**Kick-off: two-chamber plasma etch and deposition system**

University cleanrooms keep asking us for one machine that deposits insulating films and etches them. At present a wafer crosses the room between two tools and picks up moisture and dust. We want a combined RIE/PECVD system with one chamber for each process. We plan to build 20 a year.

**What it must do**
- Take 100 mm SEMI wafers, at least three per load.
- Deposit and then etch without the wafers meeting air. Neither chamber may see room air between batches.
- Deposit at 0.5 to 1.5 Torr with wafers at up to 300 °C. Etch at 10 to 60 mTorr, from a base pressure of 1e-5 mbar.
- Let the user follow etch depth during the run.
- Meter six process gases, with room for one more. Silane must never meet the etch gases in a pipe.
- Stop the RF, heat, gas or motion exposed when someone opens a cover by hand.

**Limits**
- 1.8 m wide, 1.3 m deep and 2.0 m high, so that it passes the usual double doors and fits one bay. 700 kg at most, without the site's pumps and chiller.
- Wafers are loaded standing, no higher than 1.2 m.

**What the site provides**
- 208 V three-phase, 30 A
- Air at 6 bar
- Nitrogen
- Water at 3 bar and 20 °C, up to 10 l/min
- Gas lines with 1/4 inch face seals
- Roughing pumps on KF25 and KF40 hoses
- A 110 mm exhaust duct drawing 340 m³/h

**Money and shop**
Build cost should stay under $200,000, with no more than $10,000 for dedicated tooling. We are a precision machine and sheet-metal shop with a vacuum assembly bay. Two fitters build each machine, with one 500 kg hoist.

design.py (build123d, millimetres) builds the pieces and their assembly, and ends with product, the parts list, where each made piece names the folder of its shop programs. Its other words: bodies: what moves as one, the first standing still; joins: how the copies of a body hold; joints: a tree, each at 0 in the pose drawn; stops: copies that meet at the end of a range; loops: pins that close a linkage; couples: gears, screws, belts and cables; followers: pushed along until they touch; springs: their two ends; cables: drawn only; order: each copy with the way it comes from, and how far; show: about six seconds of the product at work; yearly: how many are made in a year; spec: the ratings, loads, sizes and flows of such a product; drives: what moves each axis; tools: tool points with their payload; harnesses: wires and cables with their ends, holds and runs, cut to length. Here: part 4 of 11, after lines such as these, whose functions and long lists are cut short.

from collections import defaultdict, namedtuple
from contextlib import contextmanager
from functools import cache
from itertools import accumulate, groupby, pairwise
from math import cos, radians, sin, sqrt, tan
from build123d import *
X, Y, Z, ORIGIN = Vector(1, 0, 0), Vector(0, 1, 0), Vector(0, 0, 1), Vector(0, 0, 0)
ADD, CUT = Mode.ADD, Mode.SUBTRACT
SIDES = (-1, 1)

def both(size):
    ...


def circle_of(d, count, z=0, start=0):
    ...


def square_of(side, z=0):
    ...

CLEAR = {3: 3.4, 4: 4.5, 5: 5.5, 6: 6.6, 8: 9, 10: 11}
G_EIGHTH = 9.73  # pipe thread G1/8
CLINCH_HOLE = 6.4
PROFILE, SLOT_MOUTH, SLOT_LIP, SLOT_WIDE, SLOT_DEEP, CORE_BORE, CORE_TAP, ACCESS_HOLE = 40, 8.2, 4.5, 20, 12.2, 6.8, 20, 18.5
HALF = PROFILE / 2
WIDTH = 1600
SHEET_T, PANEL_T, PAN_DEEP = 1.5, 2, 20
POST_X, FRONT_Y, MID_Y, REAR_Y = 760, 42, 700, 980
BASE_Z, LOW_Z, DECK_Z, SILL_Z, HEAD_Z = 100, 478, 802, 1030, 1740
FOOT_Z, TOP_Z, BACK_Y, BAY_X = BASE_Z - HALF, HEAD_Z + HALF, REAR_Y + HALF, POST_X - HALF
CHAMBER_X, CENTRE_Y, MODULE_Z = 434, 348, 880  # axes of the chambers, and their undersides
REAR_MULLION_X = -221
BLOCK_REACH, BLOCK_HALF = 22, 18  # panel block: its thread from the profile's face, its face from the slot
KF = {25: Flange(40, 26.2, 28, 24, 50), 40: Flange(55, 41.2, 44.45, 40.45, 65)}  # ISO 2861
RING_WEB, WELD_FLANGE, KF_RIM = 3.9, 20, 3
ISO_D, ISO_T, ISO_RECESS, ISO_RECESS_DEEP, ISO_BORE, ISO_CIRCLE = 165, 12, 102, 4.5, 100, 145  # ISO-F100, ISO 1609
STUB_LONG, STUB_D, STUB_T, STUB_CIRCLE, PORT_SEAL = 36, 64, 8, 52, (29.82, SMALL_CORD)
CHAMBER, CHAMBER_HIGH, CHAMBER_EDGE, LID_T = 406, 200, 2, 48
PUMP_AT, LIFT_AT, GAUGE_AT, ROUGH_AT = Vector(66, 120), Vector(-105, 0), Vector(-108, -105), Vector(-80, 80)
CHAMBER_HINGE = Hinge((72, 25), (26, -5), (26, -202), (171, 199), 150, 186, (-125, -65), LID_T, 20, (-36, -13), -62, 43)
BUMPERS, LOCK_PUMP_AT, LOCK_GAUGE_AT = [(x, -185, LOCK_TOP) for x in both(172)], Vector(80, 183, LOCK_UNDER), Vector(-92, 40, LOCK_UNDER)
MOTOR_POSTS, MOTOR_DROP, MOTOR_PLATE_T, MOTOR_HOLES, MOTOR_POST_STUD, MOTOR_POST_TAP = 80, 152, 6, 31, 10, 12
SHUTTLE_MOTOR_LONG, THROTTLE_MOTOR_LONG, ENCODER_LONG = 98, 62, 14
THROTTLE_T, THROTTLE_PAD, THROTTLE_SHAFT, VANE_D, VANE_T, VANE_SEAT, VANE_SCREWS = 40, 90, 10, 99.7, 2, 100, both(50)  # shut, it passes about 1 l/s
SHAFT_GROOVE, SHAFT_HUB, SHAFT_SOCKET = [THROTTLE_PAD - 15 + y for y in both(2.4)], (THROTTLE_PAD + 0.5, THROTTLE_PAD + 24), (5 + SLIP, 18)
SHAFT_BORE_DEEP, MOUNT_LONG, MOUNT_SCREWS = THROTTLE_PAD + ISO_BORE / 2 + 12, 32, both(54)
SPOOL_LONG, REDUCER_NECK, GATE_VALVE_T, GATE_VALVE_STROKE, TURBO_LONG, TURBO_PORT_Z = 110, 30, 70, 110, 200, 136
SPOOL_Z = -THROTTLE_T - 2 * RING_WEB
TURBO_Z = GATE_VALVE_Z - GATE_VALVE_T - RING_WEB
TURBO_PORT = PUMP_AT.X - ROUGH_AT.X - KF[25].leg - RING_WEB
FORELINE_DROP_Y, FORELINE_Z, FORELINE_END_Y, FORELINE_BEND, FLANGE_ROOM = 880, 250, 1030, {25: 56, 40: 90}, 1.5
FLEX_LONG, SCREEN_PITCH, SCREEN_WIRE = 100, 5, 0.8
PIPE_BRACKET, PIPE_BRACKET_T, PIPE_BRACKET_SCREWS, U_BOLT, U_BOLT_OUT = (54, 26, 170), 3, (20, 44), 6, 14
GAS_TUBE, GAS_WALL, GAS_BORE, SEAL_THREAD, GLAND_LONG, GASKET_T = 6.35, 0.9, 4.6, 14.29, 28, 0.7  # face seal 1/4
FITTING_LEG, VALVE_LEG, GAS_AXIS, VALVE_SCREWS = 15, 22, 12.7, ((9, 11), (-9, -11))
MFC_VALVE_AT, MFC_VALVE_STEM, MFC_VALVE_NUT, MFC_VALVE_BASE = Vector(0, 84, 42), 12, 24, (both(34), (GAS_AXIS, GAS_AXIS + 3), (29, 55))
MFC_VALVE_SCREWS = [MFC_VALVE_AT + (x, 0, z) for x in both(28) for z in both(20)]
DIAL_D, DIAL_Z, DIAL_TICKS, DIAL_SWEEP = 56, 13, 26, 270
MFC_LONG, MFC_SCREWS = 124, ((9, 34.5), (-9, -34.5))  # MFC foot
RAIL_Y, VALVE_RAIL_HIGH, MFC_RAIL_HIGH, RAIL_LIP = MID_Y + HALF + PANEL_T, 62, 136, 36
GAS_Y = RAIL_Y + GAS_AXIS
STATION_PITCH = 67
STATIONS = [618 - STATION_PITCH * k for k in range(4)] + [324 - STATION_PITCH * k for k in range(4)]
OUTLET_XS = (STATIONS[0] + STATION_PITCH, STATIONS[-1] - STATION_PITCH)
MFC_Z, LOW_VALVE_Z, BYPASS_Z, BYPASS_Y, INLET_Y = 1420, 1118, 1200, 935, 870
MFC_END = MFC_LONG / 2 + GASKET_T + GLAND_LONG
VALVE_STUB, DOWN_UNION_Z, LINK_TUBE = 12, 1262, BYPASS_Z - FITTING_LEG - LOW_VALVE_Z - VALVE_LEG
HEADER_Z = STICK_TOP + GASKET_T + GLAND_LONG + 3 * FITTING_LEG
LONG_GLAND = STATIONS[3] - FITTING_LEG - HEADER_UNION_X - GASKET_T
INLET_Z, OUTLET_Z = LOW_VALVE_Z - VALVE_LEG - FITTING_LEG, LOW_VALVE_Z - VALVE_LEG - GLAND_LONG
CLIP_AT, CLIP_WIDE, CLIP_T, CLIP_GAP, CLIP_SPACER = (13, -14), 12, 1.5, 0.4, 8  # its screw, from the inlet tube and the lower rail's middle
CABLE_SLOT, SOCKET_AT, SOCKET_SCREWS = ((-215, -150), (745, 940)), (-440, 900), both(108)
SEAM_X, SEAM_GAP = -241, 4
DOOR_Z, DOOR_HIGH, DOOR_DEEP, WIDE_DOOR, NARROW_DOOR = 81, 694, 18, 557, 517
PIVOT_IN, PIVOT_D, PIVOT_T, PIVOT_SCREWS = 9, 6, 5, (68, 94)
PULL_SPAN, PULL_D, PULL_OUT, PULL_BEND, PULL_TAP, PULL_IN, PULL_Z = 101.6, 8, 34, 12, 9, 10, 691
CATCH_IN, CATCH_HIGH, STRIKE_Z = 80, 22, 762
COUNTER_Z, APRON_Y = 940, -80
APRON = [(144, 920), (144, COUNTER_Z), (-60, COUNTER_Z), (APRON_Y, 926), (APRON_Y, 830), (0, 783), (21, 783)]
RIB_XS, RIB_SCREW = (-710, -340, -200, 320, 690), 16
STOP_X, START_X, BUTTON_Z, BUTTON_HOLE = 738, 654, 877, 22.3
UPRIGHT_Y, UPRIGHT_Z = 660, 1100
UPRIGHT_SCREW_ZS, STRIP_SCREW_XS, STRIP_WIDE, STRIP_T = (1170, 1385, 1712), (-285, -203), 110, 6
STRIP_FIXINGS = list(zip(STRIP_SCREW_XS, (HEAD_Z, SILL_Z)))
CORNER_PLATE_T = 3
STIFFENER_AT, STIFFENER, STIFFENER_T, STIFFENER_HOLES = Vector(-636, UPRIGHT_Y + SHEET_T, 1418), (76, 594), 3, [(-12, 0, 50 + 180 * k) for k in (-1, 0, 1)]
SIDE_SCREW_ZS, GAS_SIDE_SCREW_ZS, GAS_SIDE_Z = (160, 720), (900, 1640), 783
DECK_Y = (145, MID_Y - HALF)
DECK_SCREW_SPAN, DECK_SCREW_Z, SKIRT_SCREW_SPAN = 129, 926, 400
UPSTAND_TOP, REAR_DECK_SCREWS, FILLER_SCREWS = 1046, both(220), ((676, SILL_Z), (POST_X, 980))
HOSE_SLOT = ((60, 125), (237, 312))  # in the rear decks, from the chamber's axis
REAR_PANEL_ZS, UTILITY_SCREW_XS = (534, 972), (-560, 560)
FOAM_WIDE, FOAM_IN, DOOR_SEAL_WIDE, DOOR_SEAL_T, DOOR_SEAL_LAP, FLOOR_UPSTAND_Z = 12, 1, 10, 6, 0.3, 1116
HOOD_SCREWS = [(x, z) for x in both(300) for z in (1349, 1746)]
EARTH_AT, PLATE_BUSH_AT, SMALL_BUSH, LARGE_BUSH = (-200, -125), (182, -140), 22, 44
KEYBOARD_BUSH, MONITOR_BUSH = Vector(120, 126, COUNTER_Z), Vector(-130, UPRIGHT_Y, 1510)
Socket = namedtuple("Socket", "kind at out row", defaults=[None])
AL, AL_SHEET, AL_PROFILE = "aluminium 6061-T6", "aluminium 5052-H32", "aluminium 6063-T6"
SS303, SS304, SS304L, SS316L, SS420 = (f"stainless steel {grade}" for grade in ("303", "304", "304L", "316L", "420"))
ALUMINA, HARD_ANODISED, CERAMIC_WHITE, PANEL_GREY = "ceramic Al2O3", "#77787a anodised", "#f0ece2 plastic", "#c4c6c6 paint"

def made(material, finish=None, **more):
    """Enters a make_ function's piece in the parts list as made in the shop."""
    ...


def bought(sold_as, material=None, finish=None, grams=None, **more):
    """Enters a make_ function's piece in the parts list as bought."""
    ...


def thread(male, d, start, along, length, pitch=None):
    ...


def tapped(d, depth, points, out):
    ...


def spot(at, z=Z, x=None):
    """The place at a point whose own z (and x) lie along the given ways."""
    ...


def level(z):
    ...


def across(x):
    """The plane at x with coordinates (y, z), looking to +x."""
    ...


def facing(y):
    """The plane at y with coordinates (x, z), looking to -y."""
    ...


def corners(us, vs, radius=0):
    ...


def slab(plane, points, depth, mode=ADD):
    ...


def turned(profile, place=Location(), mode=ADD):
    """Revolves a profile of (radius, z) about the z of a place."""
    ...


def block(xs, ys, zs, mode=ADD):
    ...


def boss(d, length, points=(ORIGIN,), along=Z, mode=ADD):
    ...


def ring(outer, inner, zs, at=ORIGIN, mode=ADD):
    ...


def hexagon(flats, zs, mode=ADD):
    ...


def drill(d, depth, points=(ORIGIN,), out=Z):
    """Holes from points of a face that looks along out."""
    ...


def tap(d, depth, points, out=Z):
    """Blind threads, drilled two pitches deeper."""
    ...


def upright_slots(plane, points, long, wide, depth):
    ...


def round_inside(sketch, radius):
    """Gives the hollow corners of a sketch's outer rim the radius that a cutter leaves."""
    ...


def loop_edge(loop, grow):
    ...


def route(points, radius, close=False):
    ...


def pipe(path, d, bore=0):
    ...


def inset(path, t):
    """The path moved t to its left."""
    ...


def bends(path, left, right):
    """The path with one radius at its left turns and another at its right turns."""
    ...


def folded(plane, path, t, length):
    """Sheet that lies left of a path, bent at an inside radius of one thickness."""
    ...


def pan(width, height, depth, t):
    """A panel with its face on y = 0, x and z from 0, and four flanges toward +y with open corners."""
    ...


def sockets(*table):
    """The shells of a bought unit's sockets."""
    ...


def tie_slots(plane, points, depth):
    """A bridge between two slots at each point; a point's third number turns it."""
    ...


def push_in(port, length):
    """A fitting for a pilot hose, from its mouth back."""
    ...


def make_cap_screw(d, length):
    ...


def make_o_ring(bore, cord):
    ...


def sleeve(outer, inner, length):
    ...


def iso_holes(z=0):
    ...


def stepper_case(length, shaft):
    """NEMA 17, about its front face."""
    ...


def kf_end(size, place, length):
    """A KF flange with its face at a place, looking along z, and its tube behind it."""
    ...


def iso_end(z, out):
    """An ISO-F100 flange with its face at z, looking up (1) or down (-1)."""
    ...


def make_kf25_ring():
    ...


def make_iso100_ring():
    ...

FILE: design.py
@bought("centering ring ISO100 with splinter screen, mesh 0.8, stainless with FKM O-ring", SS304, "stainless", 95)
def make_iso100_screen_ring():
    r = ISO_BORE / 2
    with BuildPart() as screen:
        with BuildSketch(level(-SCREEN_WIRE / 2)):
            for k in range(int(r / SCREEN_PITCH), 0, -1):
                Circle(k * SCREEN_PITCH)
                Circle(k * SCREEN_PITCH - SCREEN_WIRE, mode=CUT)
            Rectangle(2 * r + 1, SCREEN_WIRE)
            Rectangle(SCREEN_WIRE, 2 * r + 1)
        extrude(amount=SCREEN_WIRE)
        add(make_iso100_ring())
    return screen.part


@bought("centering ring KF25 with baffle, stainless with FKM O-ring", SS304, "stainless", 16)
def make_kf25_baffle_ring():
    """A plate on three arms roofs the hole in its floor, whose rim keeps back what falls. The gauge lies toward +z."""
    with BuildPart() as baffle:
        add(make_kf25_ring())
        turned([(4.5, 0), (5, 0), (5, 3.5), (12.5, 3.5), (12.5, 4), (4.5, 4)])
        boss(18, 0.5, [Z * -4])
        with Locations(Z * -3.75), PolarLocations(10.5, 3):
            Box(4, 2, 0.5)
    return baffle.part


def kf_clamp(size, side):
    """One half, with its knuckle at -x and its lug at +x; the jaw (-1) carries the wing nut."""
    kf = KF[size]
    r, inner = kf.outer / 2, kf.tube / 2 + 2
    flank = [(radius, RING_WEB / 2 + 3.02 + (r - radius) * tan(radians(15))) for radius in (inner, r + 1)]
    with BuildPart() as clamp:
        turned([(inner, 8), *flank, *((u, -v) for u, v in flank[::-1]), (inner, -8), (r + 7.5, -8), (r + 7.5, 8)])
        block((r + 4, r + 21), both(18), both(16))
        boss(12, 16, [(-r - 11, 0, -8)])
        block(both(4 * r + 8), (0, -side * 2 * r), both(16), CUT)
        if side < 0:
            boss(10, 12, [(r + 15, -9, 0)], -Y)
            block((r + 13.5, r + 16.5), (-24, -14), both(26))
    return clamp.part


KF_CLAMP = "hinged clamp for KF{} flanges, two halves with wing nut"


@bought(KF_CLAMP.format(25), "aluminium", "aluminium", 26)
def make_kf25_clamp():
    return kf_clamp(25, 1)


@bought(KF_CLAMP.format(25), "aluminium", "aluminium", 40)
def make_kf25_clamp_jaw():
    return kf_clamp(25, -1)


@bought(KF_CLAMP.format(40), "aluminium", "aluminium", 38)
def make_kf40_clamp():
    return kf_clamp(40, 1)


@bought(KF_CLAMP.format(40), "aluminium", "aluminium", 52)
def make_kf40_clamp_jaw():
    return kf_clamp(40, -1)


def weld_flange(size):
    with BuildPart() as flange:
        kf_end(size, Location(), WELD_FLANGE)
    return flange.part


@bought("vacuum weld flange KF25", SS304L, "stainless", 45)
def make_kf25_flange():
    return weld_flange(25)


@bought("vacuum weld flange KF40", SS304L, "stainless", 70)
def make_kf40_flange():
    return weld_flange(40)


@bought("vacuum cross KF25", SS304L, "stainless", 280)
def make_kf25_cross():
    kf = KF[25]
    with BuildPart() as cross:
        for way in (Y, -Y, Z, -Z):
            kf_end(25, spot(way * kf.leg, way), kf.leg - 15)
        block(both(30), both(30), both(30))
        drill(kf.bore, 30, [Y * 15], Y)
        drill(kf.bore - 1, 30, [Z * 15])
    return cross.part


ANGLE_VALVES = {25: (43, 167), 40: (64, 211)}  # body, height


def valve_pilot(size):
    return Socket("fitting", Z * ANGLE_VALVES[size][1], Z)


def angle_valve(size):
    """The seat's port on z = 0, the side port toward +x."""
    kf, (body, high) = KF[size], ANGLE_VALVES[size]
    with BuildPart() as valve:
        turned([(0, kf.leg - body / 2), (body / 2, kf.leg - body / 2), (body / 2, kf.leg + body / 2), (body / 2 - 2, kf.leg + body / 2), (body / 2 - 2, high, 3), (0, high)])
        kf_end(size, spot(ORIGIN, -Z), kf.leg)
        kf_end(size, spot((kf.leg, 0, kf.leg), X), kf.leg)
        drill(kf.bore, kf.leg + kf.bore / 2 + 2, out=-Z)
        drill(kf.bore - 1, kf.leg, [(kf.leg, 0, kf.leg)], X)
        drill(5, 8, [valve_pilot(size).at])
    return valve.part


@bought("vacuum angle valve KF25, air to open", SS304, "aluminium", 450)
def make_kf25_valve():
    return angle_valve(25)


@bought("vacuum angle valve KF40, air to open", SS304, "aluminium", 1100)
def make_kf40_valve():
    return angle_valve(40)


GAUGE_SOCKET, PIRANI_SOCKET = Socket("D-sub 9", Z * 140, Z, X), Socket("RJ45", Z * 85, Z, X)


def capacitance_gauge():
    with BuildPart() as gauge:
        kf_end(25, spot(ORIGIN, -Z), 30)
        turned([(0, 30), (41, 30, 3), (41, GAUGE_SOCKET.at.Z, 3), (0, GAUGE_SOCKET.at.Z)])
        sockets(GAUGE_SOCKET)
    return gauge.part


@bought("capacitance gauge KF25, 1 mbar, heated 45 C, 24 V 15 W", SS304, "#b8342c paint", 900)
def make_etch_gauge():
    return capacitance_gauge()


@bought("capacitance gauge KF25, 10 mbar, heated 45 C, 24 V 15 W", SS304, "#b8342c paint", 900)
def make_deposition_gauge():
    return capacitance_gauge()


WALL_UNIT_D, WALL_UNIT_LONG = 28, 56
WALL_UNIT_LEAD, PURGE_INLET = Socket("lead", Vector(0, WALL_UNIT_D / 2, WALL_UNIT_LONG - 10), Y), Socket("fitting", Z * (WALL_UNIT_LONG + 10), Z)


def wall_unit():
    """It screws into a chamber's wall, and seals there on its O-ring."""
    turned([(0, -7), (G_EIGHTH / 2, -7), (G_EIGHTH / 2, 10), (WALL_UNIT_D / 2, 10), (WALL_UNIT_D / 2, WALL_UNIT_LONG, 2), (0, WALL_UNIT_LONG)])
    hexagon(19, (0, 10))
    drill(4, 15, [Z * -7], -Z)


@bought("absolute vacuum switch G1/8 with O-ring, closes under 100 mbar, 24 V 1 A", SS316L, "stainless", 110, threads=[thread(True, G_EIGHTH, ORIGIN, -Z, 7)])
def make_vacuum_switch():
    with BuildPart() as switch:
        wall_unit()
    return switch.part


@bought("micro-Pirani gauge G1/8 with O-ring, 1000 to 1e-6 mbar, 24 V 1 W", SS304, "stainless", 95, threads=[thread(True, G_EIGHTH, ORIGIN, -Z, 7)])
def make_wide_range_gauge():
    with BuildPart() as gauge:
        wall_unit()
    return gauge.part


@bought("vacuum vent and purge solenoid valve G1/8 with O-ring, normally shut, push-in 4, 24 V 2 W", SS316L, "stainless", 140, threads=[thread(True, G_EIGHTH, ORIGIN, -Z, 7)])
def make_purge_valve():
    with BuildPart() as valve:
        wall_unit()
        push_in(PURGE_INLET, 10)
    return valve.part


@bought("flexible vacuum bellows KF25, 100 long", SS316L, "stainless", 95)
def make_kf25_bellows():
    """It takes up the tolerances of the loop through the turbo and the roughing line."""
    kf = KF[25]
    with BuildPart() as bellows:
        for z, out in ((0, -Z), (FLEX_LONG, Z)):
            kf_end(25, spot(Z * z, out), FLEX_LONG / 2)
        for z in range(WELD_FLANGE + 1, FLEX_LONG - WELD_FLANGE, 5):
            ring(kf.tube + 8, kf.bore, (z, z + 3))
    return bellows.part


@bought("Pirani gauge KF25, 24 V 1 W", SS304, "dark grey plastic", 130)
def make_pirani_gauge():
    with BuildPart() as gauge:
        kf_end(25, spot(ORIGIN, -Z), 28)
        slab(level(28), corners(both(33), both(33), 4), PIRANI_SOCKET.at.Z - 28)
        sockets(PIRANI_SOCKET)
    return gauge.part


# ======== Throttle valves and pump stacks
@made(AL, HARD_ANODISED)
def make_throttle_body():
    with BuildPart() as body:
        with BuildSketch() as plan:
            Circle(ISO_D / 2)
            Rectangle(66, THROTTLE_PAD, align=(Align.CENTER, Align.MIN))
            round_inside(plan, 9)
            Circle(ISO_BORE / 2, mode=CUT)
        extrude(amount=THROTTLE_T / 2, both=True)
        for s in SIDES:
            drill(ISO_RECESS, ISO_RECESS_DEEP, [Z * s * THROTTLE_T / 2], Z * s)  # ISO-F100
        drill(CLEAR[8], THROTTLE_T, iso_holes(THROTTLE_T / 2))
        drill(THROTTLE_SHAFT, SHAFT_BORE_DEEP, [Y * THROTTLE_PAD], Y)
        tap(4, 10, [(x, THROTTLE_PAD, 0) for x in MOUNT_SCREWS], Y)
    return body.part


@bought("ORING 7x1.8", "rubber FKM", "black rubber")
def make_throttle_seal():
    return make_o_ring(7, 1.8)


@made(SS316L)
def make_throttle_shaft():
    r, (low, high), (hub, end) = THROTTLE_SHAFT / 2 - 0.025, SHAFT_GROOVE, SHAFT_HUB
    with BuildPart() as shaft:
        turned([(0, -60), (r, -60, 0.5), (r, low), (3.6, low), (3.6, high), (r, high), (r, hub), (8, hub), (8, end), (0, end)], spot(ORIGIN, Y))
        block(both(THROTTLE_SHAFT), both(VANE_SEAT), (-VANE_T / 2, r), CUT)
        drill(3, r, [Y * y for y in VANE_SCREWS])
        drill(*SHAFT_SOCKET, [Y * end], Y)
        drill(4, 7, [(0, THROTTLE_PAD + 16, 8)])
    return shaft.part


@made(SS316L)
def make_throttle_vane():
    with BuildPart() as vane:
        boss(VANE_D, VANE_T, [Z * -VANE_T / 2])
        drill(CLEAR[3], VANE_T, [(0, y, VANE_T / 2) for y in VANE_SCREWS])
    return vane.part


@bought("socket cap screw M3 x 6 with PCTFE locking pellet, for vacuum", SS304, "stainless", threads=[thread(True, 3, ORIGIN, -Z, 6)])
def make_vane_screw():
    return make_cap_screw(3, 6)


@made(AL)
def make_throttle_mount():
    """About the motor's face."""
    with BuildPart() as mount:
        block(both(66), both(THROTTLE_T), (0, MOUNT_LONG))
        block(both(42), both(THROTTLE_T), (MOTOR_PLATE_T, MOUNT_LONG), CUT)
        drill(22.1, MOTOR_PLATE_T, out=-Z)  # NEMA 17
        drill(CLEAR[3], MOTOR_PLATE_T, square_of(MOTOR_HOLES), -Z)
        drill(CLEAR[4], MOUNT_LONG, [X * x for x in MOUNT_SCREWS], -Z)
    return mount.part


THROTTLE_MOTOR = "stepper motor NEMA 17 x 48, 24 V 1.7 A, with absolute encoder (SSI, 5 V) on a cable of its own, shaft 5 with flat"


@bought(THROTTLE_MOTOR, "steel", "black paint", 350, threads=tapped(3, 5, square_of(MOTOR_HOLES), Z))
def make_throttle_motor():
    return stepper_case(THROTTLE_MOTOR_LONG, 5)


@bought(THROTTLE_MOTOR, "steel", "steel", 6)
def make_throttle_motor_shaft():
    with BuildPart() as shaft:
        boss(5, 34, [Z * -10])
        block(both(5), (2, 3), (9, 24), CUT)
    return shaft.part


@made(AL)
def make_pump_spool():
    with BuildPart() as spool:
        iso_end(0, 1)
        iso_end(-SPOOL_LONG, -1)
        ring(ISO_BORE + 10, ISO_BORE, (ISO_T - SPOOL_LONG, -ISO_T))
    return spool.part


@made(AL)
def make_pump_reducer():
    kf = KF[40]
    with BuildPart() as reducer:
        iso_end(0, 1)
        turned([(ISO_BORE / 2, -ISO_T), (ISO_BORE / 2 + 5, -ISO_T), (kf.tube / 2 + 2, REDUCER_NECK - SPOOL_LONG), (kf.bore / 2, REDUCER_NECK - SPOOL_LONG)])
        kf_end(40, spot(Z * -SPOOL_LONG, -Z), REDUCER_NECK)
    return reducer.part


GATE_VALVE = "vacuum gate valve ISO-F100 with air cylinder 40 x 110 and end switches"
GATE_VALVE_PORTS = [Socket("fitting", Vector(-42, y, -GATE_VALVE_T / 2), -X) for y in (300, 410)]
GATE_VALVE_LEAD = Socket("lead", Vector(-30, 270, -GATE_VALVE_T / 2), -X)


@bought(GATE_VALVE, SS304, "stainless", 9745, threads=tapped(8, 11, iso_holes(), Z) + tapped(8, 11, iso_holes(-GATE_VALVE_T), -Z))
def make_gate_valve_body():
    middle = -GATE_VALVE_T / 2
    with BuildPart() as body:
        boss(ISO_D, GATE_VALVE_T, along=-Z)
        block(both(ISO_D - 1), (0, 215), (middle - 22, middle + 22))
        block(both(ISO_D), (215, 230), (middle - 30, middle + 30))
        slab(facing(425), corners(both(60), (middle - 29, middle + 29), 8), 195)
        slab(level(middle - 15), corners(both(116), (-57, 57 + GATE_VALVE_STROKE), 56), 30, CUT)
        drill(ISO_BORE, GATE_VALVE_T)
        for port in GATE_VALVE_PORTS:
            push_in(port, 12)
        for z, out in ((0, Z), (-GATE_VALVE_T, -Z)):
            drill(ISO_RECESS, ISO_RECESS_DEEP, [Z * z], out)
            drill(8, 11, iso_holes(z), out)
    return body.part


@bought(GATE_VALVE, SS304, "stainless", 1170)
def make_gate_valve_plate():
    with BuildPart() as plate:
        boss(114, 29.8, [Z * (-GATE_VALVE_T - 29.8) / 2])
    return plate.part


TURBO = "turbomolecular pump ISO-F100, 260 l/s, backing KF25, water-cooled, with brushless motor and drive 24 V 180 W with interlock input"
TURBO_SOCKETS = [Socket(kind, Vector(x, -86, -TURBO_LONG), -Z) for kind, x in zip(("M12 power", "M12 5"), both(36))]
TURBO_WATER = [Socket("fitting", Vector(76, 44, z), Y) for z in (-180, -145)]


@bought(TURBO, SS304, "stainless", 6375)
def make_turbo_case():
    with BuildPart() as case:
        iso_end(0, 1)
        turned([(ISO_BORE / 2, -ISO_T), (54, -ISO_T), (54, -100), (65, -100), (65, -TURBO_LONG), (0, -TURBO_LONG), (0, -180), (8.05, -180), (8.05, -150), (ISO_BORE / 2, -150)])
        block(both(70), (-104, -55), (-TURBO_LONG, -110))
        sockets(*TURBO_SOCKETS)
        block((56, 88), both(52), (-194, -131))  # cooling jacket
        boss(14, 18, [port.at for port in TURBO_WATER], -Y)
        drill(8, 12, [port.at for port in TURBO_WATER], Y)
        kf_end(25, spot((-TURBO_PORT, 0, -TURBO_PORT_Z), -X), TURBO_PORT - 55)
        drill(KF[25].bore, TURBO_PORT - 40, [(-TURBO_PORT, 0, -TURBO_PORT_Z)], -X)
    return case.part


@bought(TURBO, "aluminium", "aluminium", 975)
def make_turbo_rotor():
    with BuildPart() as rotor:
        turned([(0, -ISO_T), (24, -ISO_T), (24, -100), (8, -100), (8, -180), (0, -180)])
        boss(97, 4, [Z * -z for z in range(34, 100, 12)])
        with Locations(*[Rot(0, 0, 24 * k) * Pos(35, 0, -19) * Rot(40, 0, 0) for k in range(15)]):
            Box(26, 11, 1)
    return rotor.part


def foreline_points():
    """The four forelines, from flange face to flange face."""
    leg, etch, wide = KF[25].leg + RING_WEB, Vector(CHAMBER_X, CENTRE_Y, MODULE_Z), KF[40].leg + RING_WEB
    cross = etch + (ROUGH_AT.X, PUMP_AT.Y + leg + KF[25].leg, TURBO_Z - TURBO_PORT_Z)
    rough = etch + ROUGH_AT + (0, leg, -STUB_LONG - leg)
    starts = {"Lock foreline": LOCK_PUMP_AT + (0, CENTRE_Y + leg, MODULE_Z - STUB_LONG - leg), "Etch foreline": cross + Y * leg,
              "Deposition foreline": Vector(-CHAMBER_X, CENTRE_Y + wide, MODULE_Z + SPOOL_Z - SPOOL_LONG - wide) - PUMP_AT}
    lines = {name: [at, Vector(at.X, FORELINE_DROP_Y, at.Z), Vector(at.X, FORELINE_DROP_Y, FORELINE_Z), Vector(at.X, FORELINE_END_Y, FORELINE_Z)] for name, at in starts.items()}
    return {**lines, "Roughing line": [rough, Vector(cross.X, cross.Y, rough.Z), cross + Z * (leg + FLEX_LONG + RING_WEB)]}


def foreline_path(name):
    """The tube between two weld flanges, from the first flange's face."""
    points = [at - foreline_points()[name][0] for at in foreline_points()[name]]
    for end, inner in ((0, 1), (-1, -2)):
        points[end] += (points[inner] - points[end]).normalized() * WELD_FLANGE
    return points


def foreline(name, size):
    with BuildPart() as tube:
        pipe(route(foreline_path(name), FORELINE_BEND[size]), KF[size].tube, KF[size].bore)
    return tube.part


@made(SS304L)
def make_lock_foreline():
    return foreline("Lock foreline", 25)


@made(SS304L)
def make_etch_foreline():
    return foreline("Etch foreline", 25)


@made(SS304L)
def make_roughing_line():
    return foreline("Roughing line", 25)


@made(SS304L)
def make_deposition_foreline():
    return foreline("Deposition foreline", 40)


def u_bolt_span(size):
    return KF[size].tube + U_BOLT


@made(SS304)
def make_foreline_bracket():
    """It stands on the rear base rail, beside its pipe. The slots take both U-bolts."""
    long, wide, high = PIPE_BRACKET
    near, far = (u_bolt_span(size) / 2 for size in KF)
    with BuildPart() as bracket:
        folded(facing(wide / 2), [(0, high), (0, 0), (long, 0)], PIPE_BRACKET_T, wide)
        drill(CLEAR[5], PIPE_BRACKET_T, [X * x for x in PIPE_BRACKET_SCREWS], -Z)
        upright_slots(across(0), [(0, FORELINE_Z - BASE_Z - HALF + z) for z in both(near + far)], far - near + CLEAR[U_BOLT], CLEAR[U_BOLT], PIPE_BRACKET_T)
    return bracket.part


def u_bolt(size):
    """About its pipe's axis, the legs toward +x."""
    tip, half = KF[size].tube / 2 + U_BOLT_OUT, u_bolt_span(size) / 2
    with BuildPart() as bolt:
        with BuildLine(Plane.XZ, mode=Mode.PRIVATE) as path:
            Line((tip, half), (0, half))
            ThreePointArc((0, half), (-half, 0), (0, -half))
            Line((0, -half), (tip, -half))
        pipe(path.wire(), U_BOLT)
    return bolt.part


def u_bolt_threads(size):
    return [thread(True, U_BOLT, (KF[size].tube / 2 + U_BOLT_OUT, 0, z), -X, 20) for z in both(u_bolt_span(size))]


@bought("U-bolt pipe clamp M6 for 28 tube", SS304, "stainless", 24, threads=u_bolt_threads(25))
def make_small_pipe_bolt():
    return u_bolt(25)


@bought("U-bolt pipe clamp M6 for 44.5 tube", SS304, "stainless", 34, threads=u_bolt_threads(40))
def make_large_pipe_bolt():
    return u_bolt(40)


@bought("ISO4032 M6", SS304, "stainless")
def make_pipe_nut():
    with BuildPart() as nut:
        hexagon(10, (0, 5.2))
        drill(U_BOLT, 5.2, out=-Z)
    return nut.part


# ======== Gas panel: parts lie along z, with their bases toward -y
def male_seal(bead, out):
    """A male face seal 1/4 with its bead at a point."""
    r = SEAL_THREAD / 2
    turned([(0, -0.4), (3.4, -0.4), (3.92, 0), (4.5, -0.4), (6.1, -0.4), (6.1, -2), (r, -2), (r, -13), (5.9, -13), (5.9, -22), (0, -22)], spot(bead, out))


def gas_tube(length):
    return sleeve(GAS_TUBE, GAS_BORE, length)


MALE_THREAD, FEMALE_THREAD = [thread(True, SEAL_THREAD, Z * 2, Z, 11)], [thread(False, SEAL_THREAD, Z * -12.4, Z, 11.4)]


def female_nut():
    hexagon(19.05, (-12.4, 8.2))
    drill(SEAL_THREAD, 12.4)
    drill(2, 20, [(0, 10, -1.2)], Y)  # leak test ports


@bought("face seal gland and nut 1/4, tube 6.35, 28 long", SS316L, "stainless", 33, threads=FEMALE_THREAD)
def make_female_gland():
    with BuildPart() as gland:
        female_nut()
        boss(GAS_TUBE, GLAND_LONG)
        drill(GAS_BORE, GLAND_LONG, out=-Z)
    return gland.part


def male_gland():
    male_seal(ORIGIN, -Z)
    hexagon(15.9, (15.7, 22))


@bought("face seal gland and male nut 1/4, tube 6.35, 28 long", SS316L, "stainless", 25, threads=MALE_THREAD)
def make_male_gland():
    with BuildPart() as gland:
        male_gland()
        boss(GAS_TUBE, GLAND_LONG - 1, [Z])
        drill(GAS_BORE, GLAND_LONG, out=-Z)
    return gland.part


@bought("face seal inlet gland and male nut 1/4, 9/16-18, for the site's gas line", SS316L, "stainless", 25)
def make_inlet_gland():
    return make_male_gland()


@bought("face seal long gland and male nut 1/4, tube 6.35, faced to length", SS316L, "stainless", 26, threads=MALE_THREAD)
def make_long_gland():
    with BuildPart() as gland:
        male_gland()
        boss(GAS_TUBE, LONG_GLAND - 1, [Z])
        drill(GAS_BORE, LONG_GLAND, out=-Z)
    return gland.part


@bought("face seal cap 1/4", SS316L, "stainless", 36, threads=FEMALE_THREAD)
def make_face_seal_cap():
    with BuildPart() as cap:
        female_nut()
        boss(9, 13)
    return cap.part


@bought("face seal blind gasket 1/4, nickel", "nickel alloy 200", "stainless", 0.7)
def make_blind_gasket():
    with BuildPart() as gasket:
        boss(11.9, GASKET_T)
    return gasket.part


@bought("face seal gasket 1/4, nickel", "nickel alloy 200", "stainless", 0.5)
def make_face_seal_gasket():
    return sleeve(11.9, 5.6, GASKET_T)


def weld_fitting(ways):
    with BuildPart() as fitting:
        block(both(11), both(11), both(11))
        for way in ways:
            boss(GAS_TUBE, FITTING_LEG, along=way)
        block(both(5), both(5), both(5), CUT)
        for way in ways:
            drill(GAS_BORE, FITTING_LEG, [way * FITTING_LEG], way)
    return fitting.part


@bought("miniature butt-weld tee 1/4", SS316L, "stainless", 12)
def make_weld_tee():
    return weld_fitting((Z, -Z, X))

@bought("miniature butt-weld elbow 1/4", SS316L, "stainless", 11)
def make_weld_elbow():
    return weld_fitting((Z, X))


@bought("miniature butt-weld tribow 1/4", SS316L, "stainless", 12)
def make_weld_tribow():
    return weld_fitting((Z, X, Y))


def on_base(holes):
    return [(x, -GAS_AXIS, z) for x, z in holes]


GAS_PILOT = Socket("fitting", Vector(-20, 60, 31), -X)


@bought("gas bellows valve 1/4 butt weld, air to open, with push-in elbow for 4 hose", SS316L, "stainless", 260, threads=tapped(5, 7, on_base(VALVE_SCREWS), -Y))
def make_gas_valve():
    with BuildPart() as valve:
        block(both(28), both(2 * GAS_AXIS), both(32))
        boss(GAS_TUBE, 2 * VALVE_LEG, [Z * -VALVE_LEG])
        turned([(0, 0), (13, 0), (13, 30), (9, 30), (9, 48), (20, 48, 2), (20, 97, 1.5), (0, 97)], spot(ORIGIN, Y))
        boss(11, 38, [Y * 60])
        push_in(GAS_PILOT, 20)
        drill(GAS_BORE, 2 * VALVE_LEG, [Z * VALVE_LEG])
        drill(5, 6, [Y * 97], Y)
        drill(4, 2, [(s * 11, 97, s * 9) for s in SIDES], Y)
        drill(5, 7, on_base(VALVE_SCREWS), -Y)
    return valve.part


LINE_GAUGE, DIAL = "line pressure gauge 63, -1 to 4 bar, tube stub 1/4", Plane(Z * 52, x_dir=Z, z_dir=(1, 1, 0))


@bought(LINE_GAUGE, "aluminium", "white paint", 4)
def make_line_gauge_dial():
    with BuildPart() as dial:
        turned(corners((2, DIAL_D / 2), (DIAL_Z - 1, DIAL_Z)), DIAL.location)
        with BuildSketch(DIAL.offset(DIAL_Z)):
            with PolarLocations(DIAL_D / 2 - 5, DIAL_TICKS, 180 - DIAL_SWEEP / 2, DIAL_SWEEP, endpoint=True):
                Rectangle(5, 0.6)
        extrude(amount=-0.3, mode=CUT)
    return dial.part


@bought(LINE_GAUGE, SS316L, "black paint", 160)
def make_line_gauge():
    with BuildPart() as gauge:
        turned([(0, -16), (34, -16, 4), (34, 16, 2), (DIAL_D / 2, 16), (DIAL_D / 2, DIAL_Z - 1), (2, DIAL_Z - 1), (2, DIAL_Z + 2), (0, DIAL_Z + 2)], DIAL.location)
        slab(DIAL.offset(DIAL_Z + 1), [(-1.2, -6), (1.2, -6), (0.3, 21), (-0.3, 21)], 0.6)
        boss(GAS_TUBE, 22)
        drill(GAS_BORE, 22, out=-Z)
    return gauge.part


MFC = "mass flow controller 1/4 face seal, 0.5 slm, 38 wide, 24 V"
MFC_THREADS = tapped(4, 7, on_base(MFC_SCREWS), -Y) + [thread(True, SEAL_THREAD, Z * s * (MFC_LONG / 2 - 2), Z * -s, 11) for s in SIDES]


@bought(MFC, SS316L, "stainless", 580, threads=MFC_THREADS)
def make_flow_block():
    with BuildPart() as base:
        block(both(38), both(2 * GAS_AXIS), both(80))
        for s in SIDES:
            male_seal(Z * s * MFC_LONG / 2, Z * s)
        drill(GAS_BORE, MFC_LONG, [Z * MFC_LONG / 2])
        drill(4, 7, on_base(MFC_SCREWS), -Y)
    return base.part


@bought(MFC, SS316L, "stainless", 640, threads=MFC_THREADS)
def make_stepped_flow_block():
    """With the stem, nut and screws of its control valve, which stand out of the case."""
    with BuildPart() as body:
        add(make_flow_block())
        block(*MFC_VALVE_BASE)
        boss(MFC_VALVE_STEM, MFC_VALVE_AT.Y + 11 - GAS_AXIS, [MFC_VALVE_AT + Y * 11], -Y)
        slab(facing(MFC_VALVE_AT.Y + 8), [(at.X, at.Y + MFC_VALVE_AT.Z) for at in circle_of(MFC_VALVE_NUT, 6)], 8)
        drill(6, 4, [MFC_VALVE_AT + Y * 11], Y)
        with Locations(*[spot(at, Y) for at in MFC_VALVE_SCREWS]):
            add(make_cap_screw(3, 70))
    return body.part


FLOW_CASES = {"Stepped flow case": (152, (-42, 26)), "Tall flow case": (166, (-66, 36)), "Blue flow case": (150, (-42, 38))}  # height, ends
DATA_PLATE_XS, DATA_PLATE_HIGH, DATA_PLATE_SUNK, CASE_SCREW_IN = (-15, 4), 40, 0.4, 7
STATION_CASES = dict(zip(STATIONS[2:], ["Blue flow case", "Tall flow case"] + ["Stepped flow case"] * 4))


def flow_socket(case):
    high, zs = FLOW_CASES[case]
    return Socket("D-sub 9", Vector(12.5, high, sum(zs) / 2), Y, Z)


def flow_case(case):
    high, zs = FLOW_CASES[case]
    slab(across(-19), corners((GAS_AXIS, high), zs, 3), 38)
    sockets(flow_socket(case))
    block(DATA_PLATE_XS, (high - DATA_PLATE_SUNK, high), [sum(zs) / 2 + z for z in both(DATA_PLATE_HIGH)], CUT)
    if case != "Stepped flow case":
        heads = [(0, high, z - s * CASE_SCREW_IN) for s, z in zip(SIDES, zs)]
        boss(5.5, 1.6, heads, Y)
        drill(2, 1.6, heads, -Y)


@bought(MFC, "aluminium", "black paint", 330)
def make_stepped_flow_case():
    with BuildPart() as case:
        flow_case("Stepped flow case")
        slab(across(-19), corners((GAS_AXIS, MFC_VALVE_AT.Y), (0, 58), 3), 38)
        block(*MFC_VALVE_BASE, CUT)
        drill(MFC_VALVE_STEM, MFC_VALVE_AT.Y, [MFC_VALVE_AT], Y)
        drill(CLEAR[3], MFC_VALVE_AT.Y, MFC_VALVE_SCREWS, Y)
    return case.part


@bought(MFC, "aluminium", "black paint", 360)
def make_tall_flow_case():
    with BuildPart() as case:
        flow_case("Tall flow case")
    return case.part


@bought(MFC, "aluminium", "#4a76b4 paint", 300)
def make_blue_flow_case():
    with BuildPart() as case:
        flow_case("Blue flow case")
    return case.part


@made(SS316L)
def make_valve_tube():
    return gas_tube(2 * FITTING_LEG)


@made(SS316L)
def make_header_tube():
    return gas_tube(STATION_PITCH - 2 * FITTING_LEG)


@made(SS316L)
def make_valve_stub():
    return gas_tube(VALVE_STUB)


@made(SS316L)
def make_outlet_tube():
    return gas_tube(HEADER_Z - FITTING_LEG - GLAND_LONG - GASKET_T - DOWN_UNION_Z)


@made(SS316L)
def make_valve_riser():
    return gas_tube(DOWN_UNION_Z - GLAND_LONG - LOW_VALVE_Z - VALVE_LEG)


@made(SS316L)
def make_riser_tube():
    return gas_tube(MFC_Z - MFC_END - BYPASS_Z - FITTING_LEG)


@made(SS316L)
def make_link_tube():
    return gas_tube(LINK_TUBE)


@made(SS316L)
def make_supply_tube():
    return gas_tube(INLET_Y - GAS_Y - FITTING_LEG)


@made(SS316L)
def make_bypass_arm():
    return gas_tube(BYPASS_Y - GAS_Y - 2 * FITTING_LEG)


@made(SS316L)
def make_bypass_drop():
    return gas_tube(MFC_Z + MFC_END - BYPASS_Z - FITTING_LEG - 2 * VALVE_LEG)


INLET_PATH, INLET_BEND = [Z * (MFC_Z - MFC_END - INLET_Z), ORIGIN, Y * (INLET_Y - GAS_Y)], 16


@made(SS316L)
def make_inlet_tube():
    with BuildPart() as tube:
        pipe(route(INLET_PATH, INLET_BEND), GAS_TUBE, GAS_BORE)
    return tube.part


@bought("heavy-duty P-clip for 1/4 tube, 12 wide, hole M5", "PA6", "white plastic", 2, flexible=True)
def make_inlet_clip():
    """About the tube's axis z; its two tabs lie toward +x, and the screw draws them together."""
    r = GAS_TUBE / 2 + CLIP_T
    with BuildPart() as clip:
        boss(2 * r, CLIP_WIDE, [Z * -CLIP_WIDE / 2])
        slab(facing(CLIP_SPACER + 2 * CLIP_T - GAS_AXIS), corners((0, CLIP_AT[0] + CLIP_WIDE / 2), both(CLIP_WIDE)), 2 * CLIP_T)
        slab(facing(CLIP_SPACER + CLIP_T + CLIP_GAP / 2 - GAS_AXIS), corners((0, CLIP_AT[0] + CLIP_WIDE), both(CLIP_WIDE)), CLIP_GAP, CUT)
        drill(GAS_TUBE, CLIP_WIDE, [Z * CLIP_WIDE / 2])
        drill(5.2, GAS_AXIS, [X * CLIP_AT[0]], Y)
    return clip.part


@bought("spacer sleeve 5.3 x 12 x 8, aluminium", "aluminium", "aluminium", 2)
def make_clip_spacer():
    return sleeve(12, 5.3, CLIP_SPACER)


def gas_rail(high, screw_zs):
    """A channel with its face on y = 0, and a tab over each post."""
    folded(across(2 - BAY_X), [(-RAIL_LIP, -high / 2), (0, -high / 2), (0, high / 2), (-RAIL_LIP, high / 2)], PANEL_T, 2 * BAY_X - 4)
    slab(facing(0), corners(both(2 * POST_X + 24), both(high - 16), 3), PANEL_T)
    drill(CLEAR[5], PANEL_T, [(s * POST_X, 0, z) for s in SIDES for z in screw_zs], Y)


@made(AL_SHEET, "#c9c2a4 paint")
def make_valve_rail():
    with BuildPart() as rail:
        gas_rail(VALVE_RAIL_HIGH, [0])
        with BuildSketch(facing(0)):
            with Locations(*[(s * x + dx, dz) for s in SIDES for x in (*STATIONS, *OUTLET_XS) for dx, dz in VALVE_SCREWS]):
                SlotOverall(14, CLEAR[5], rotation=90)
            with Locations(*[(s * x - 30, -10) for s in SIDES for x in (*STATIONS, OUTLET_XS[1])]):
                SlotOverall(18, 9, rotation=90)
            with Locations(*[(x + CLIP_AT[0], CLIP_AT[1]) for x in STATIONS[4:]]):
                Circle(CLINCH_HOLE / 2)
        extrude(amount=PANEL_T, mode=CUT)
    return rail.part


@made(AL_SHEET, "#c9c2a4 paint")
def make_controller_rail():
    with BuildPart() as rail:
        gas_rail(MFC_RAIL_HIGH, both(76))
        drill(CLEAR[4], PANEL_T, [(x + dx, 0, dz) for x in STATIONS for dx, dz in MFC_SCREWS], Y)
        drill(5, PANEL_T, [(s * x, 0, z) for s in SIDES for x in STATIONS for z in both(104)], Y)
        tie_slots(facing(0), [(x, 0, 0) for x in (0, MONITOR_BUSH.X)], PANEL_T)
    return rail.part


@bought("service socket box 120 V with 5 A breaker", "PC", "white plastic", 220)
def make_service_socket():
    with BuildPart() as socket:
        slab(level(0), corners(both(86), both(74), 5), 52)
        slab(level(0), corners(both(124), both(24), 4), 3)
        drill(36, 12, [Z * 52])
        drill(CLEAR[5], 3, [X * x for x in SOCKET_SCREWS], -Z)
    return socket.part


# ======== Doors
def door(width, pull_x):
    """pull_x: from the left edge; the pivots are at the other edge."""
    with BuildPart() as leaf:
        pan(width, DOOR_HIGH, DOOR_DEEP, SHEET_T)
        drill(CLEAR[4], SHEET_T, [(pull_x, 0, PULL_Z - DOOR_Z + z) for z in both(PULL_SPAN)], -Y)
        drill(PIVOT_D + 0.3, DOOR_HIGH, [(PIVOT_IN if pull_x > width / 2 else width - PIVOT_IN, PIVOT_IN, DOOR_HIGH)])
    return leaf.part


@made(SS304)
def make_left_door():
    return door(WIDE_DOOR, WIDE_DOOR - PULL_IN)


@made(SS304)
def make_middle_door():
    return door(NARROW_DOOR, NARROW_DOOR - PULL_IN)


@made(SS304)
def make_right_door():
    return door(NARROW_DOOR, PULL_IN)


PULL_PATH = [(0, y, s * PULL_SPAN / 2) for s in SIDES for y in (-PULL_OUT, 0)[::s]]


@made(SS304)
def make_door_pull():
    with BuildPart() as pull:
        pipe(route(PULL_PATH, PULL_BEND), PULL_D)
        tap(4, PULL_TAP, PULL_PATH[::3], Y)
    return pull.part


@made("stainless steel 430")
def make_door_strike():
    deep = DOOR_DEEP - SHEET_T
    with BuildPart() as strike:
        folded(level(-9), [(-30, 0), (-14, 0), (-14, deep - SHEET_T), (14, deep - SHEET_T), (14, 0), (30, 0)], SHEET_T, 18)
    return strike.part


@bought("magnetic door catch with two safety reed contacts 24 V 0.5 A, for slot 8", "PA6-GF30", "black plastic", 45)
def make_door_catch():
    with BuildPart() as catch:
        block(both(28), (DOOR_DEEP - FRONT_Y, 14), (-CATCH_HIGH, 0))
        drill(CLEAR[5], CATCH_HIGH)
        drill(11, CATCH_HIGH - 3, [Z * -CATCH_HIGH], -Z)
    return catch.part


@made(SS304)
def make_pivot_plate():
    reach = FRONT_Y - PIVOT_IN
    start, end = PIVOT_SCREWS[0] - 11, PIVOT_SCREWS[1] + 11
    with BuildPart() as plate:
        slab(level(-PIVOT_T / 2), [(-8, -PIVOT_IN, 5), (end, -PIVOT_IN, 3), (end, reach + 12, 3), (start, reach + 12, 3), (start, 12, 2), (-8, 12, 5)], PIVOT_T)
        drill(CLEAR[5], PIVOT_T, [(x, reach, PIVOT_T / 2) for x in PIVOT_SCREWS])
        drill(PIVOT_D, PIVOT_T, [Z * PIVOT_T / 2])
    return plate.part


def pivot_pin(collar):
    r = PIVOT_D / 2
    with BuildPart() as pin:
        turned([(0, -PIVOT_T), (r + 0.015, -PIVOT_T), (r + 0.015, 0), (5, 0), (5, collar), (r, collar), (r, collar + 5), (r - 1, collar + 6), (0, collar + 6)])
    return pin.part


@made(SS303)
def make_lower_pivot():
    return pivot_pin(DOOR_Z - FOOT_Z)


@made(SS303)
def make_upper_pivot():
    return pivot_pin(DECK_Z - HALF - PIVOT_T - DOOR_Z - DOOR_HIGH - 0.5)


# ======== Counter
def below_counter(path):
    return [(u, z - COUNTER_Z) for u, z in path]


def apron(length, buttons=(), bushes=()):
    with BuildPart() as sheet:
        folded(across(0), below_counter(APRON), SHEET_T, length)
        for x in buttons:
            drill(BUTTON_HOLE, SHEET_T, [(x, APRON_Y, BUTTON_Z - COUNTER_Z)], -Y)
        for at in bushes:
            drill(SMALL_BUSH, SHEET_T, [at])
    return sheet.part


@made(SS304)
def make_left_apron():
    return apron(WIDTH / 2 + SEAM_X - 1)


@made(SS304)
def make_right_apron():
    return apron(WIDTH / 2 - SEAM_X - 1, [x - SEAM_X - 1 for x in (START_X, STOP_X)], [KEYBOARD_BUSH - (SEAM_X + 1, 0, COUNTER_Z)])


@made(SS304)
def make_apron_end():
    inside = bends(inset(below_counter(APRON), SHEET_T), SHEET_T, SHEET_T)
    with BuildPart() as end:
        slab(across(0), inside[1:-1] + [(inside[0][0], inside[-1][1])], SHEET_T)
    return end.part


@made(SS304)
def make_apron_rib():
    front, top, rail, seat = APRON_Y + SHEET_T, COUNTER_Z - SHEET_T, FRONT_Y + HALF, DECK_Z + HALF
    with BuildPart() as rib:
        slab(across(0), below_counter([(front, 836), (-55, seat), (rail + 6, seat), (rail + 6, DECK_Z - 16), (100, DECK_Z - 16), (138, 900), (138, top), (-54, top), (front, 921)]), SHEET_T)
        folded(level(DECK_Z - 16 - COUNTER_Z), [(0, rail + 10), (0, rail), (RIB_SCREW + 12, rail)], SHEET_T, 32)
        drill(CLEAR[5], SHEET_T, [(RIB_SCREW, rail, DECK_Z - COUNTER_Z)], -Y)
    return rib.part


@made(SS304)
def make_side_deck():
    wide, long = WIDTH / 2 - CHAMBER_X - CHAMBER / 2, DECK_Y[1] - DECK_Y[0]
    with BuildPart() as deck:
        folded(facing(long / 2), below_counter([(wide, GAS_SIDE_Z), (wide, COUNTER_Z), (0, COUNTER_Z), (0, DECK_SCREW_Z - 10)]), SHEET_T, long)
        drill(CLEAR[5], SHEET_T, [(0, y, DECK_SCREW_Z - COUNTER_Z) for y in both(DECK_SCREW_SPAN)], -X)
        drill(CLEAR[5], SHEET_T, [(wide, y, DECK_Z - COUNTER_Z) for y in both(SKIRT_SCREW_SPAN)], X)
    return deck.part


@made(SS304)
def make_rear_deck():
    front, back = CHAMBER / 2 + 1, MID_Y - HALF - CENTRE_Y
    with BuildPart() as deck:
        folded(across(1 - CHAMBER / 2), [(front, -SHEET_T), (back, -SHEET_T), (back, UPSTAND_TOP - COUNTER_Z)], SHEET_T, CHAMBER - 2)
        for s in SIDES:
            block((s * (CHAMBER_HINGE.arm_x - 18), s * CHAMBER / 2), (front, front + 46), (-SHEET_T, 0), CUT)
            slab(level(-SHEET_T), corners(sorted(s * x for x in HOSE_SLOT[0]), HOSE_SLOT[1], 12), SHEET_T, CUT)
        drill(CLEAR[5], SHEET_T, [(x, back, SILL_Z - COUNTER_Z) for x in REAR_DECK_SCREWS], Y)
    return deck.part


@made(SS304)
def make_corner_filler():
    with BuildPart() as filler:
        slab(facing(SHEET_T / 2), corners((CHAMBER_X + CHAMBER / 2 + 1 - POST_X, WIDTH / 2 - POST_X), (1, UPRIGHT_Z - COUNTER_Z), 2), SHEET_T)
        drill(CLEAR[5], SHEET_T, [(x - POST_X, SHEET_T / 2, z - COUNTER_Z) for x, z in FILLER_SCREWS], Y)
    return filler.part


# ======== Panels
def panel(width, height, holes):
    with BuildPart() as sheet:
        pan(width, height, PAN_DEEP, SHEET_T)
        drill(CLEAR[5], SHEET_T, [(x, 0, z) for x, z in holes], -Y)
    return sheet.part


def upright(left, right, holes, bushes=()):
    """Its top and outer flanges meet the roof and the side; the other two lie on the seam strip."""
    with BuildPart() as sheet:
        pan(right - left, TOP_Z + SHEET_T - UPRIGHT_Z, PAN_DEEP - 0.5, SHEET_T)
        block([x - left for x in both(WIDTH - 4 * SHEET_T)], (PAN_DEEP - STRIP_T, PAN_DEEP), (0, TOP_Z - SHEET_T - UPRIGHT_Z), CUT)
        drill(CLEAR[5], SHEET_T, [(x - left, 0, z - UPRIGHT_Z) for x, z in holes], -Y)
        for at in bushes:
            drill(LARGE_BUSH, SHEET_T, [at - (left, UPRIGHT_Y, UPRIGHT_Z)], -Y)
    return sheet.part


@made(SS304)
def make_left_upright():
    return upright(-WIDTH / 2, SEAM_X - 1, [(x, z) for x in (-POST_X, STRIP_SCREW_XS[0]) for z in UPRIGHT_SCREW_ZS])


@made(SS304)
def make_right_upright():
    return upright(SEAM_X + 1, WIDTH / 2, [(x, z) for x in (STRIP_SCREW_XS[1], POST_X) for z in UPRIGHT_SCREW_ZS] + HOOD_SCREWS, [MONITOR_BUSH])


@made(SS304)
def make_upright_stiffener():
    with BuildPart() as strip:
        slab(facing(STIFFENER_T), corners(*map(both, STIFFENER), 2), STIFFENER_T)
        drill(10, STIFFENER_T, STIFFENER_HOLES, -Y)
    return strip.part


@made(AL)
def make_seam_strip():
    middle = sum(STRIP_SCREW_XS) / 2
    with BuildPart() as strip:
        block(both(STRIP_WIDE), (-STRIP_T, 0), (-14, HEAD_Z - SILL_Z + 14))
        drill(5, STRIP_T, [(x - middle, 0, z - SILL_Z) for x in STRIP_SCREW_XS for z in UPRIGHT_SCREW_ZS], Y)
        drill(CLEAR[5], STRIP_T, [(x - middle, 0, z - SILL_Z) for x, z in STRIP_FIXINGS], Y)
        block((-STRIP_WIDE / 2, CHAMBER / 2 - CHAMBER_X - middle), (-STRIP_T, 0), (-14, UPSTAND_TOP + 1 - SILL_Z), CUT)
    return strip.part


@made(SS304)
def make_corner_plate():
    with BuildPart() as plate:
        slab(level(0), corners(both(WIDTH - 2 * POST_X - 4), (UPRIGHT_Y - MID_Y, HALF), 3), CORNER_PLATE_T)
        drill(CLEAR[8], CORNER_PLATE_T, out=-Z)
    return plate.part


@made(SS304)
def make_side_panel():
    long = BACK_Y - FRONT_Y + HALF
    return panel(long, GAS_SIDE_Z - SEAM_GAP - DOOR_Z, [(x, z - DOOR_Z) for x in (HALF, long - HALF) for z in SIDE_SCREW_ZS])


@made(SS304)
def make_gas_box_side():
    long = BACK_Y - MID_Y + HALF - 2
    return panel(long, TOP_Z + SHEET_T - GAS_SIDE_Z, [(x, z - GAS_SIDE_Z) for x in (HALF - 1, long - HALF + 1) for z in GAS_SIDE_SCREW_ZS])


FOAM_STRIP = "self-adhesive strip of soft semi-closed-cell EPDM foam 12 x 25, {} m"


def foam_frame(plane, us, vs):
    """Four lengths of strip round an opening, as the panel squeezes them."""
    slab(plane, loop_edge((us, vs, -FOAM_WIDE, None), FOAM_WIDE), PAN_DEEP - SHEET_T)
    slab(plane, corners(us, vs), PAN_DEEP - SHEET_T, CUT)


def upright_seal(side):
    """On the post, the top rail, the seam strip and the floor's upstand; about the seam's foot on the frame's face."""
    xs = sorted((side * (5 + FOAM_WIDE), side * (BAY_X + FOAM_IN) - SEAM_X))
    with BuildPart() as seal:
        foam_frame(facing(0), xs, (FLOOR_UPSTAND_Z - UPRIGHT_Z, HEAD_Z - HALF + FOAM_IN - UPRIGHT_Z))
        block([x - SEAM_X for x in sorted((SEAM_X, side * (BAY_X - 1)))], (0, 0.5), (FLOOR_UPSTAND_Z - FOAM_WIDE - UPRIGHT_Z, FLOOR_UPSTAND_Z - UPRIGHT_Z))
        block([sum(STRIP_SCREW_XS) / 2 + x - SEAM_X for x in both(STRIP_WIDE)], (-STRIP_T, 1), (0, TOP_Z - UPRIGHT_Z), CUT)
    return seal.part


@bought(FOAM_STRIP.format(2.3), "foam", "black rubber", 65)
def make_left_upright_seal():
    return upright_seal(-1)


@bought(FOAM_STRIP.format(3.3), "foam", "black rubber", 95)
def make_right_upright_seal():
    return upright_seal(1)


@bought(FOAM_STRIP.format(1.9), "foam", "black rubber", 55)
def make_gas_box_side_seal():
    with BuildPart() as seal:
        foam_frame(level(0), *(both(span - PROFILE + 2 * FOAM_IN) for span in (REAR_Y - MID_Y, HEAD_Z - SILL_Z)))
    return seal.part


@bought("spacer sleeve 5.3 x 12 x 18.5, aluminium", "aluminium", "aluminium", 4)
def make_panel_spacer():
    return sleeve(12, 5.3, PAN_DEEP - SHEET_T)


@bought("spacer sleeve 5.3 x 12 x 12.5, aluminium", "aluminium", "aluminium", 3)
def make_strip_spacer():
    return sleeve(12, 5.3, PAN_DEEP - SHEET_T - STRIP_T)


def rear_panel(xs, zs, holes, ports=()):
    """A flat panel about its middle, 1 inside an opening of the frame."""
    middle = Vector(sum(xs) / 2, 0, sum(zs) / 2)
    with BuildPart() as sheet:
        slab(facing(0), corners(both(xs[1] - xs[0] - 2), both(zs[1] - zs[0] - 2), 2), PANEL_T)
        drill(CLEAR[5], PANEL_T, [Vector(x, 0, z) - middle for x, z in holes], Y)
        for d, x, z in ports:
            drill(d, PANEL_T, [Vector(x, 0, z) - middle], Y)
    return sheet.part


REAR_BAYS = {"Narrow rear panel": (-BAY_X, REAR_MULLION_X - HALF), "Wide rear panel": (REAR_MULLION_X + HALF, BAY_X)}


def bay_panel(xs):
    """The holes at half height are spare."""
    return rear_panel(xs, (LOW_Z + HALF, SILL_Z - HALF), [(x, z) for x in (xs[0] + BLOCK_REACH, xs[1] - BLOCK_REACH) for z in (*REAR_PANEL_ZS, sum(REAR_PANEL_ZS) / 2)])


@made(AL_SHEET, PANEL_GREY)
def make_narrow_rear_panel():
    return bay_panel(REAR_BAYS["Narrow rear panel"])


@made(AL_SHEET, PANEL_GREY)
def make_wide_rear_panel():
    return bay_panel(REAR_BAYS["Wide rear panel"])
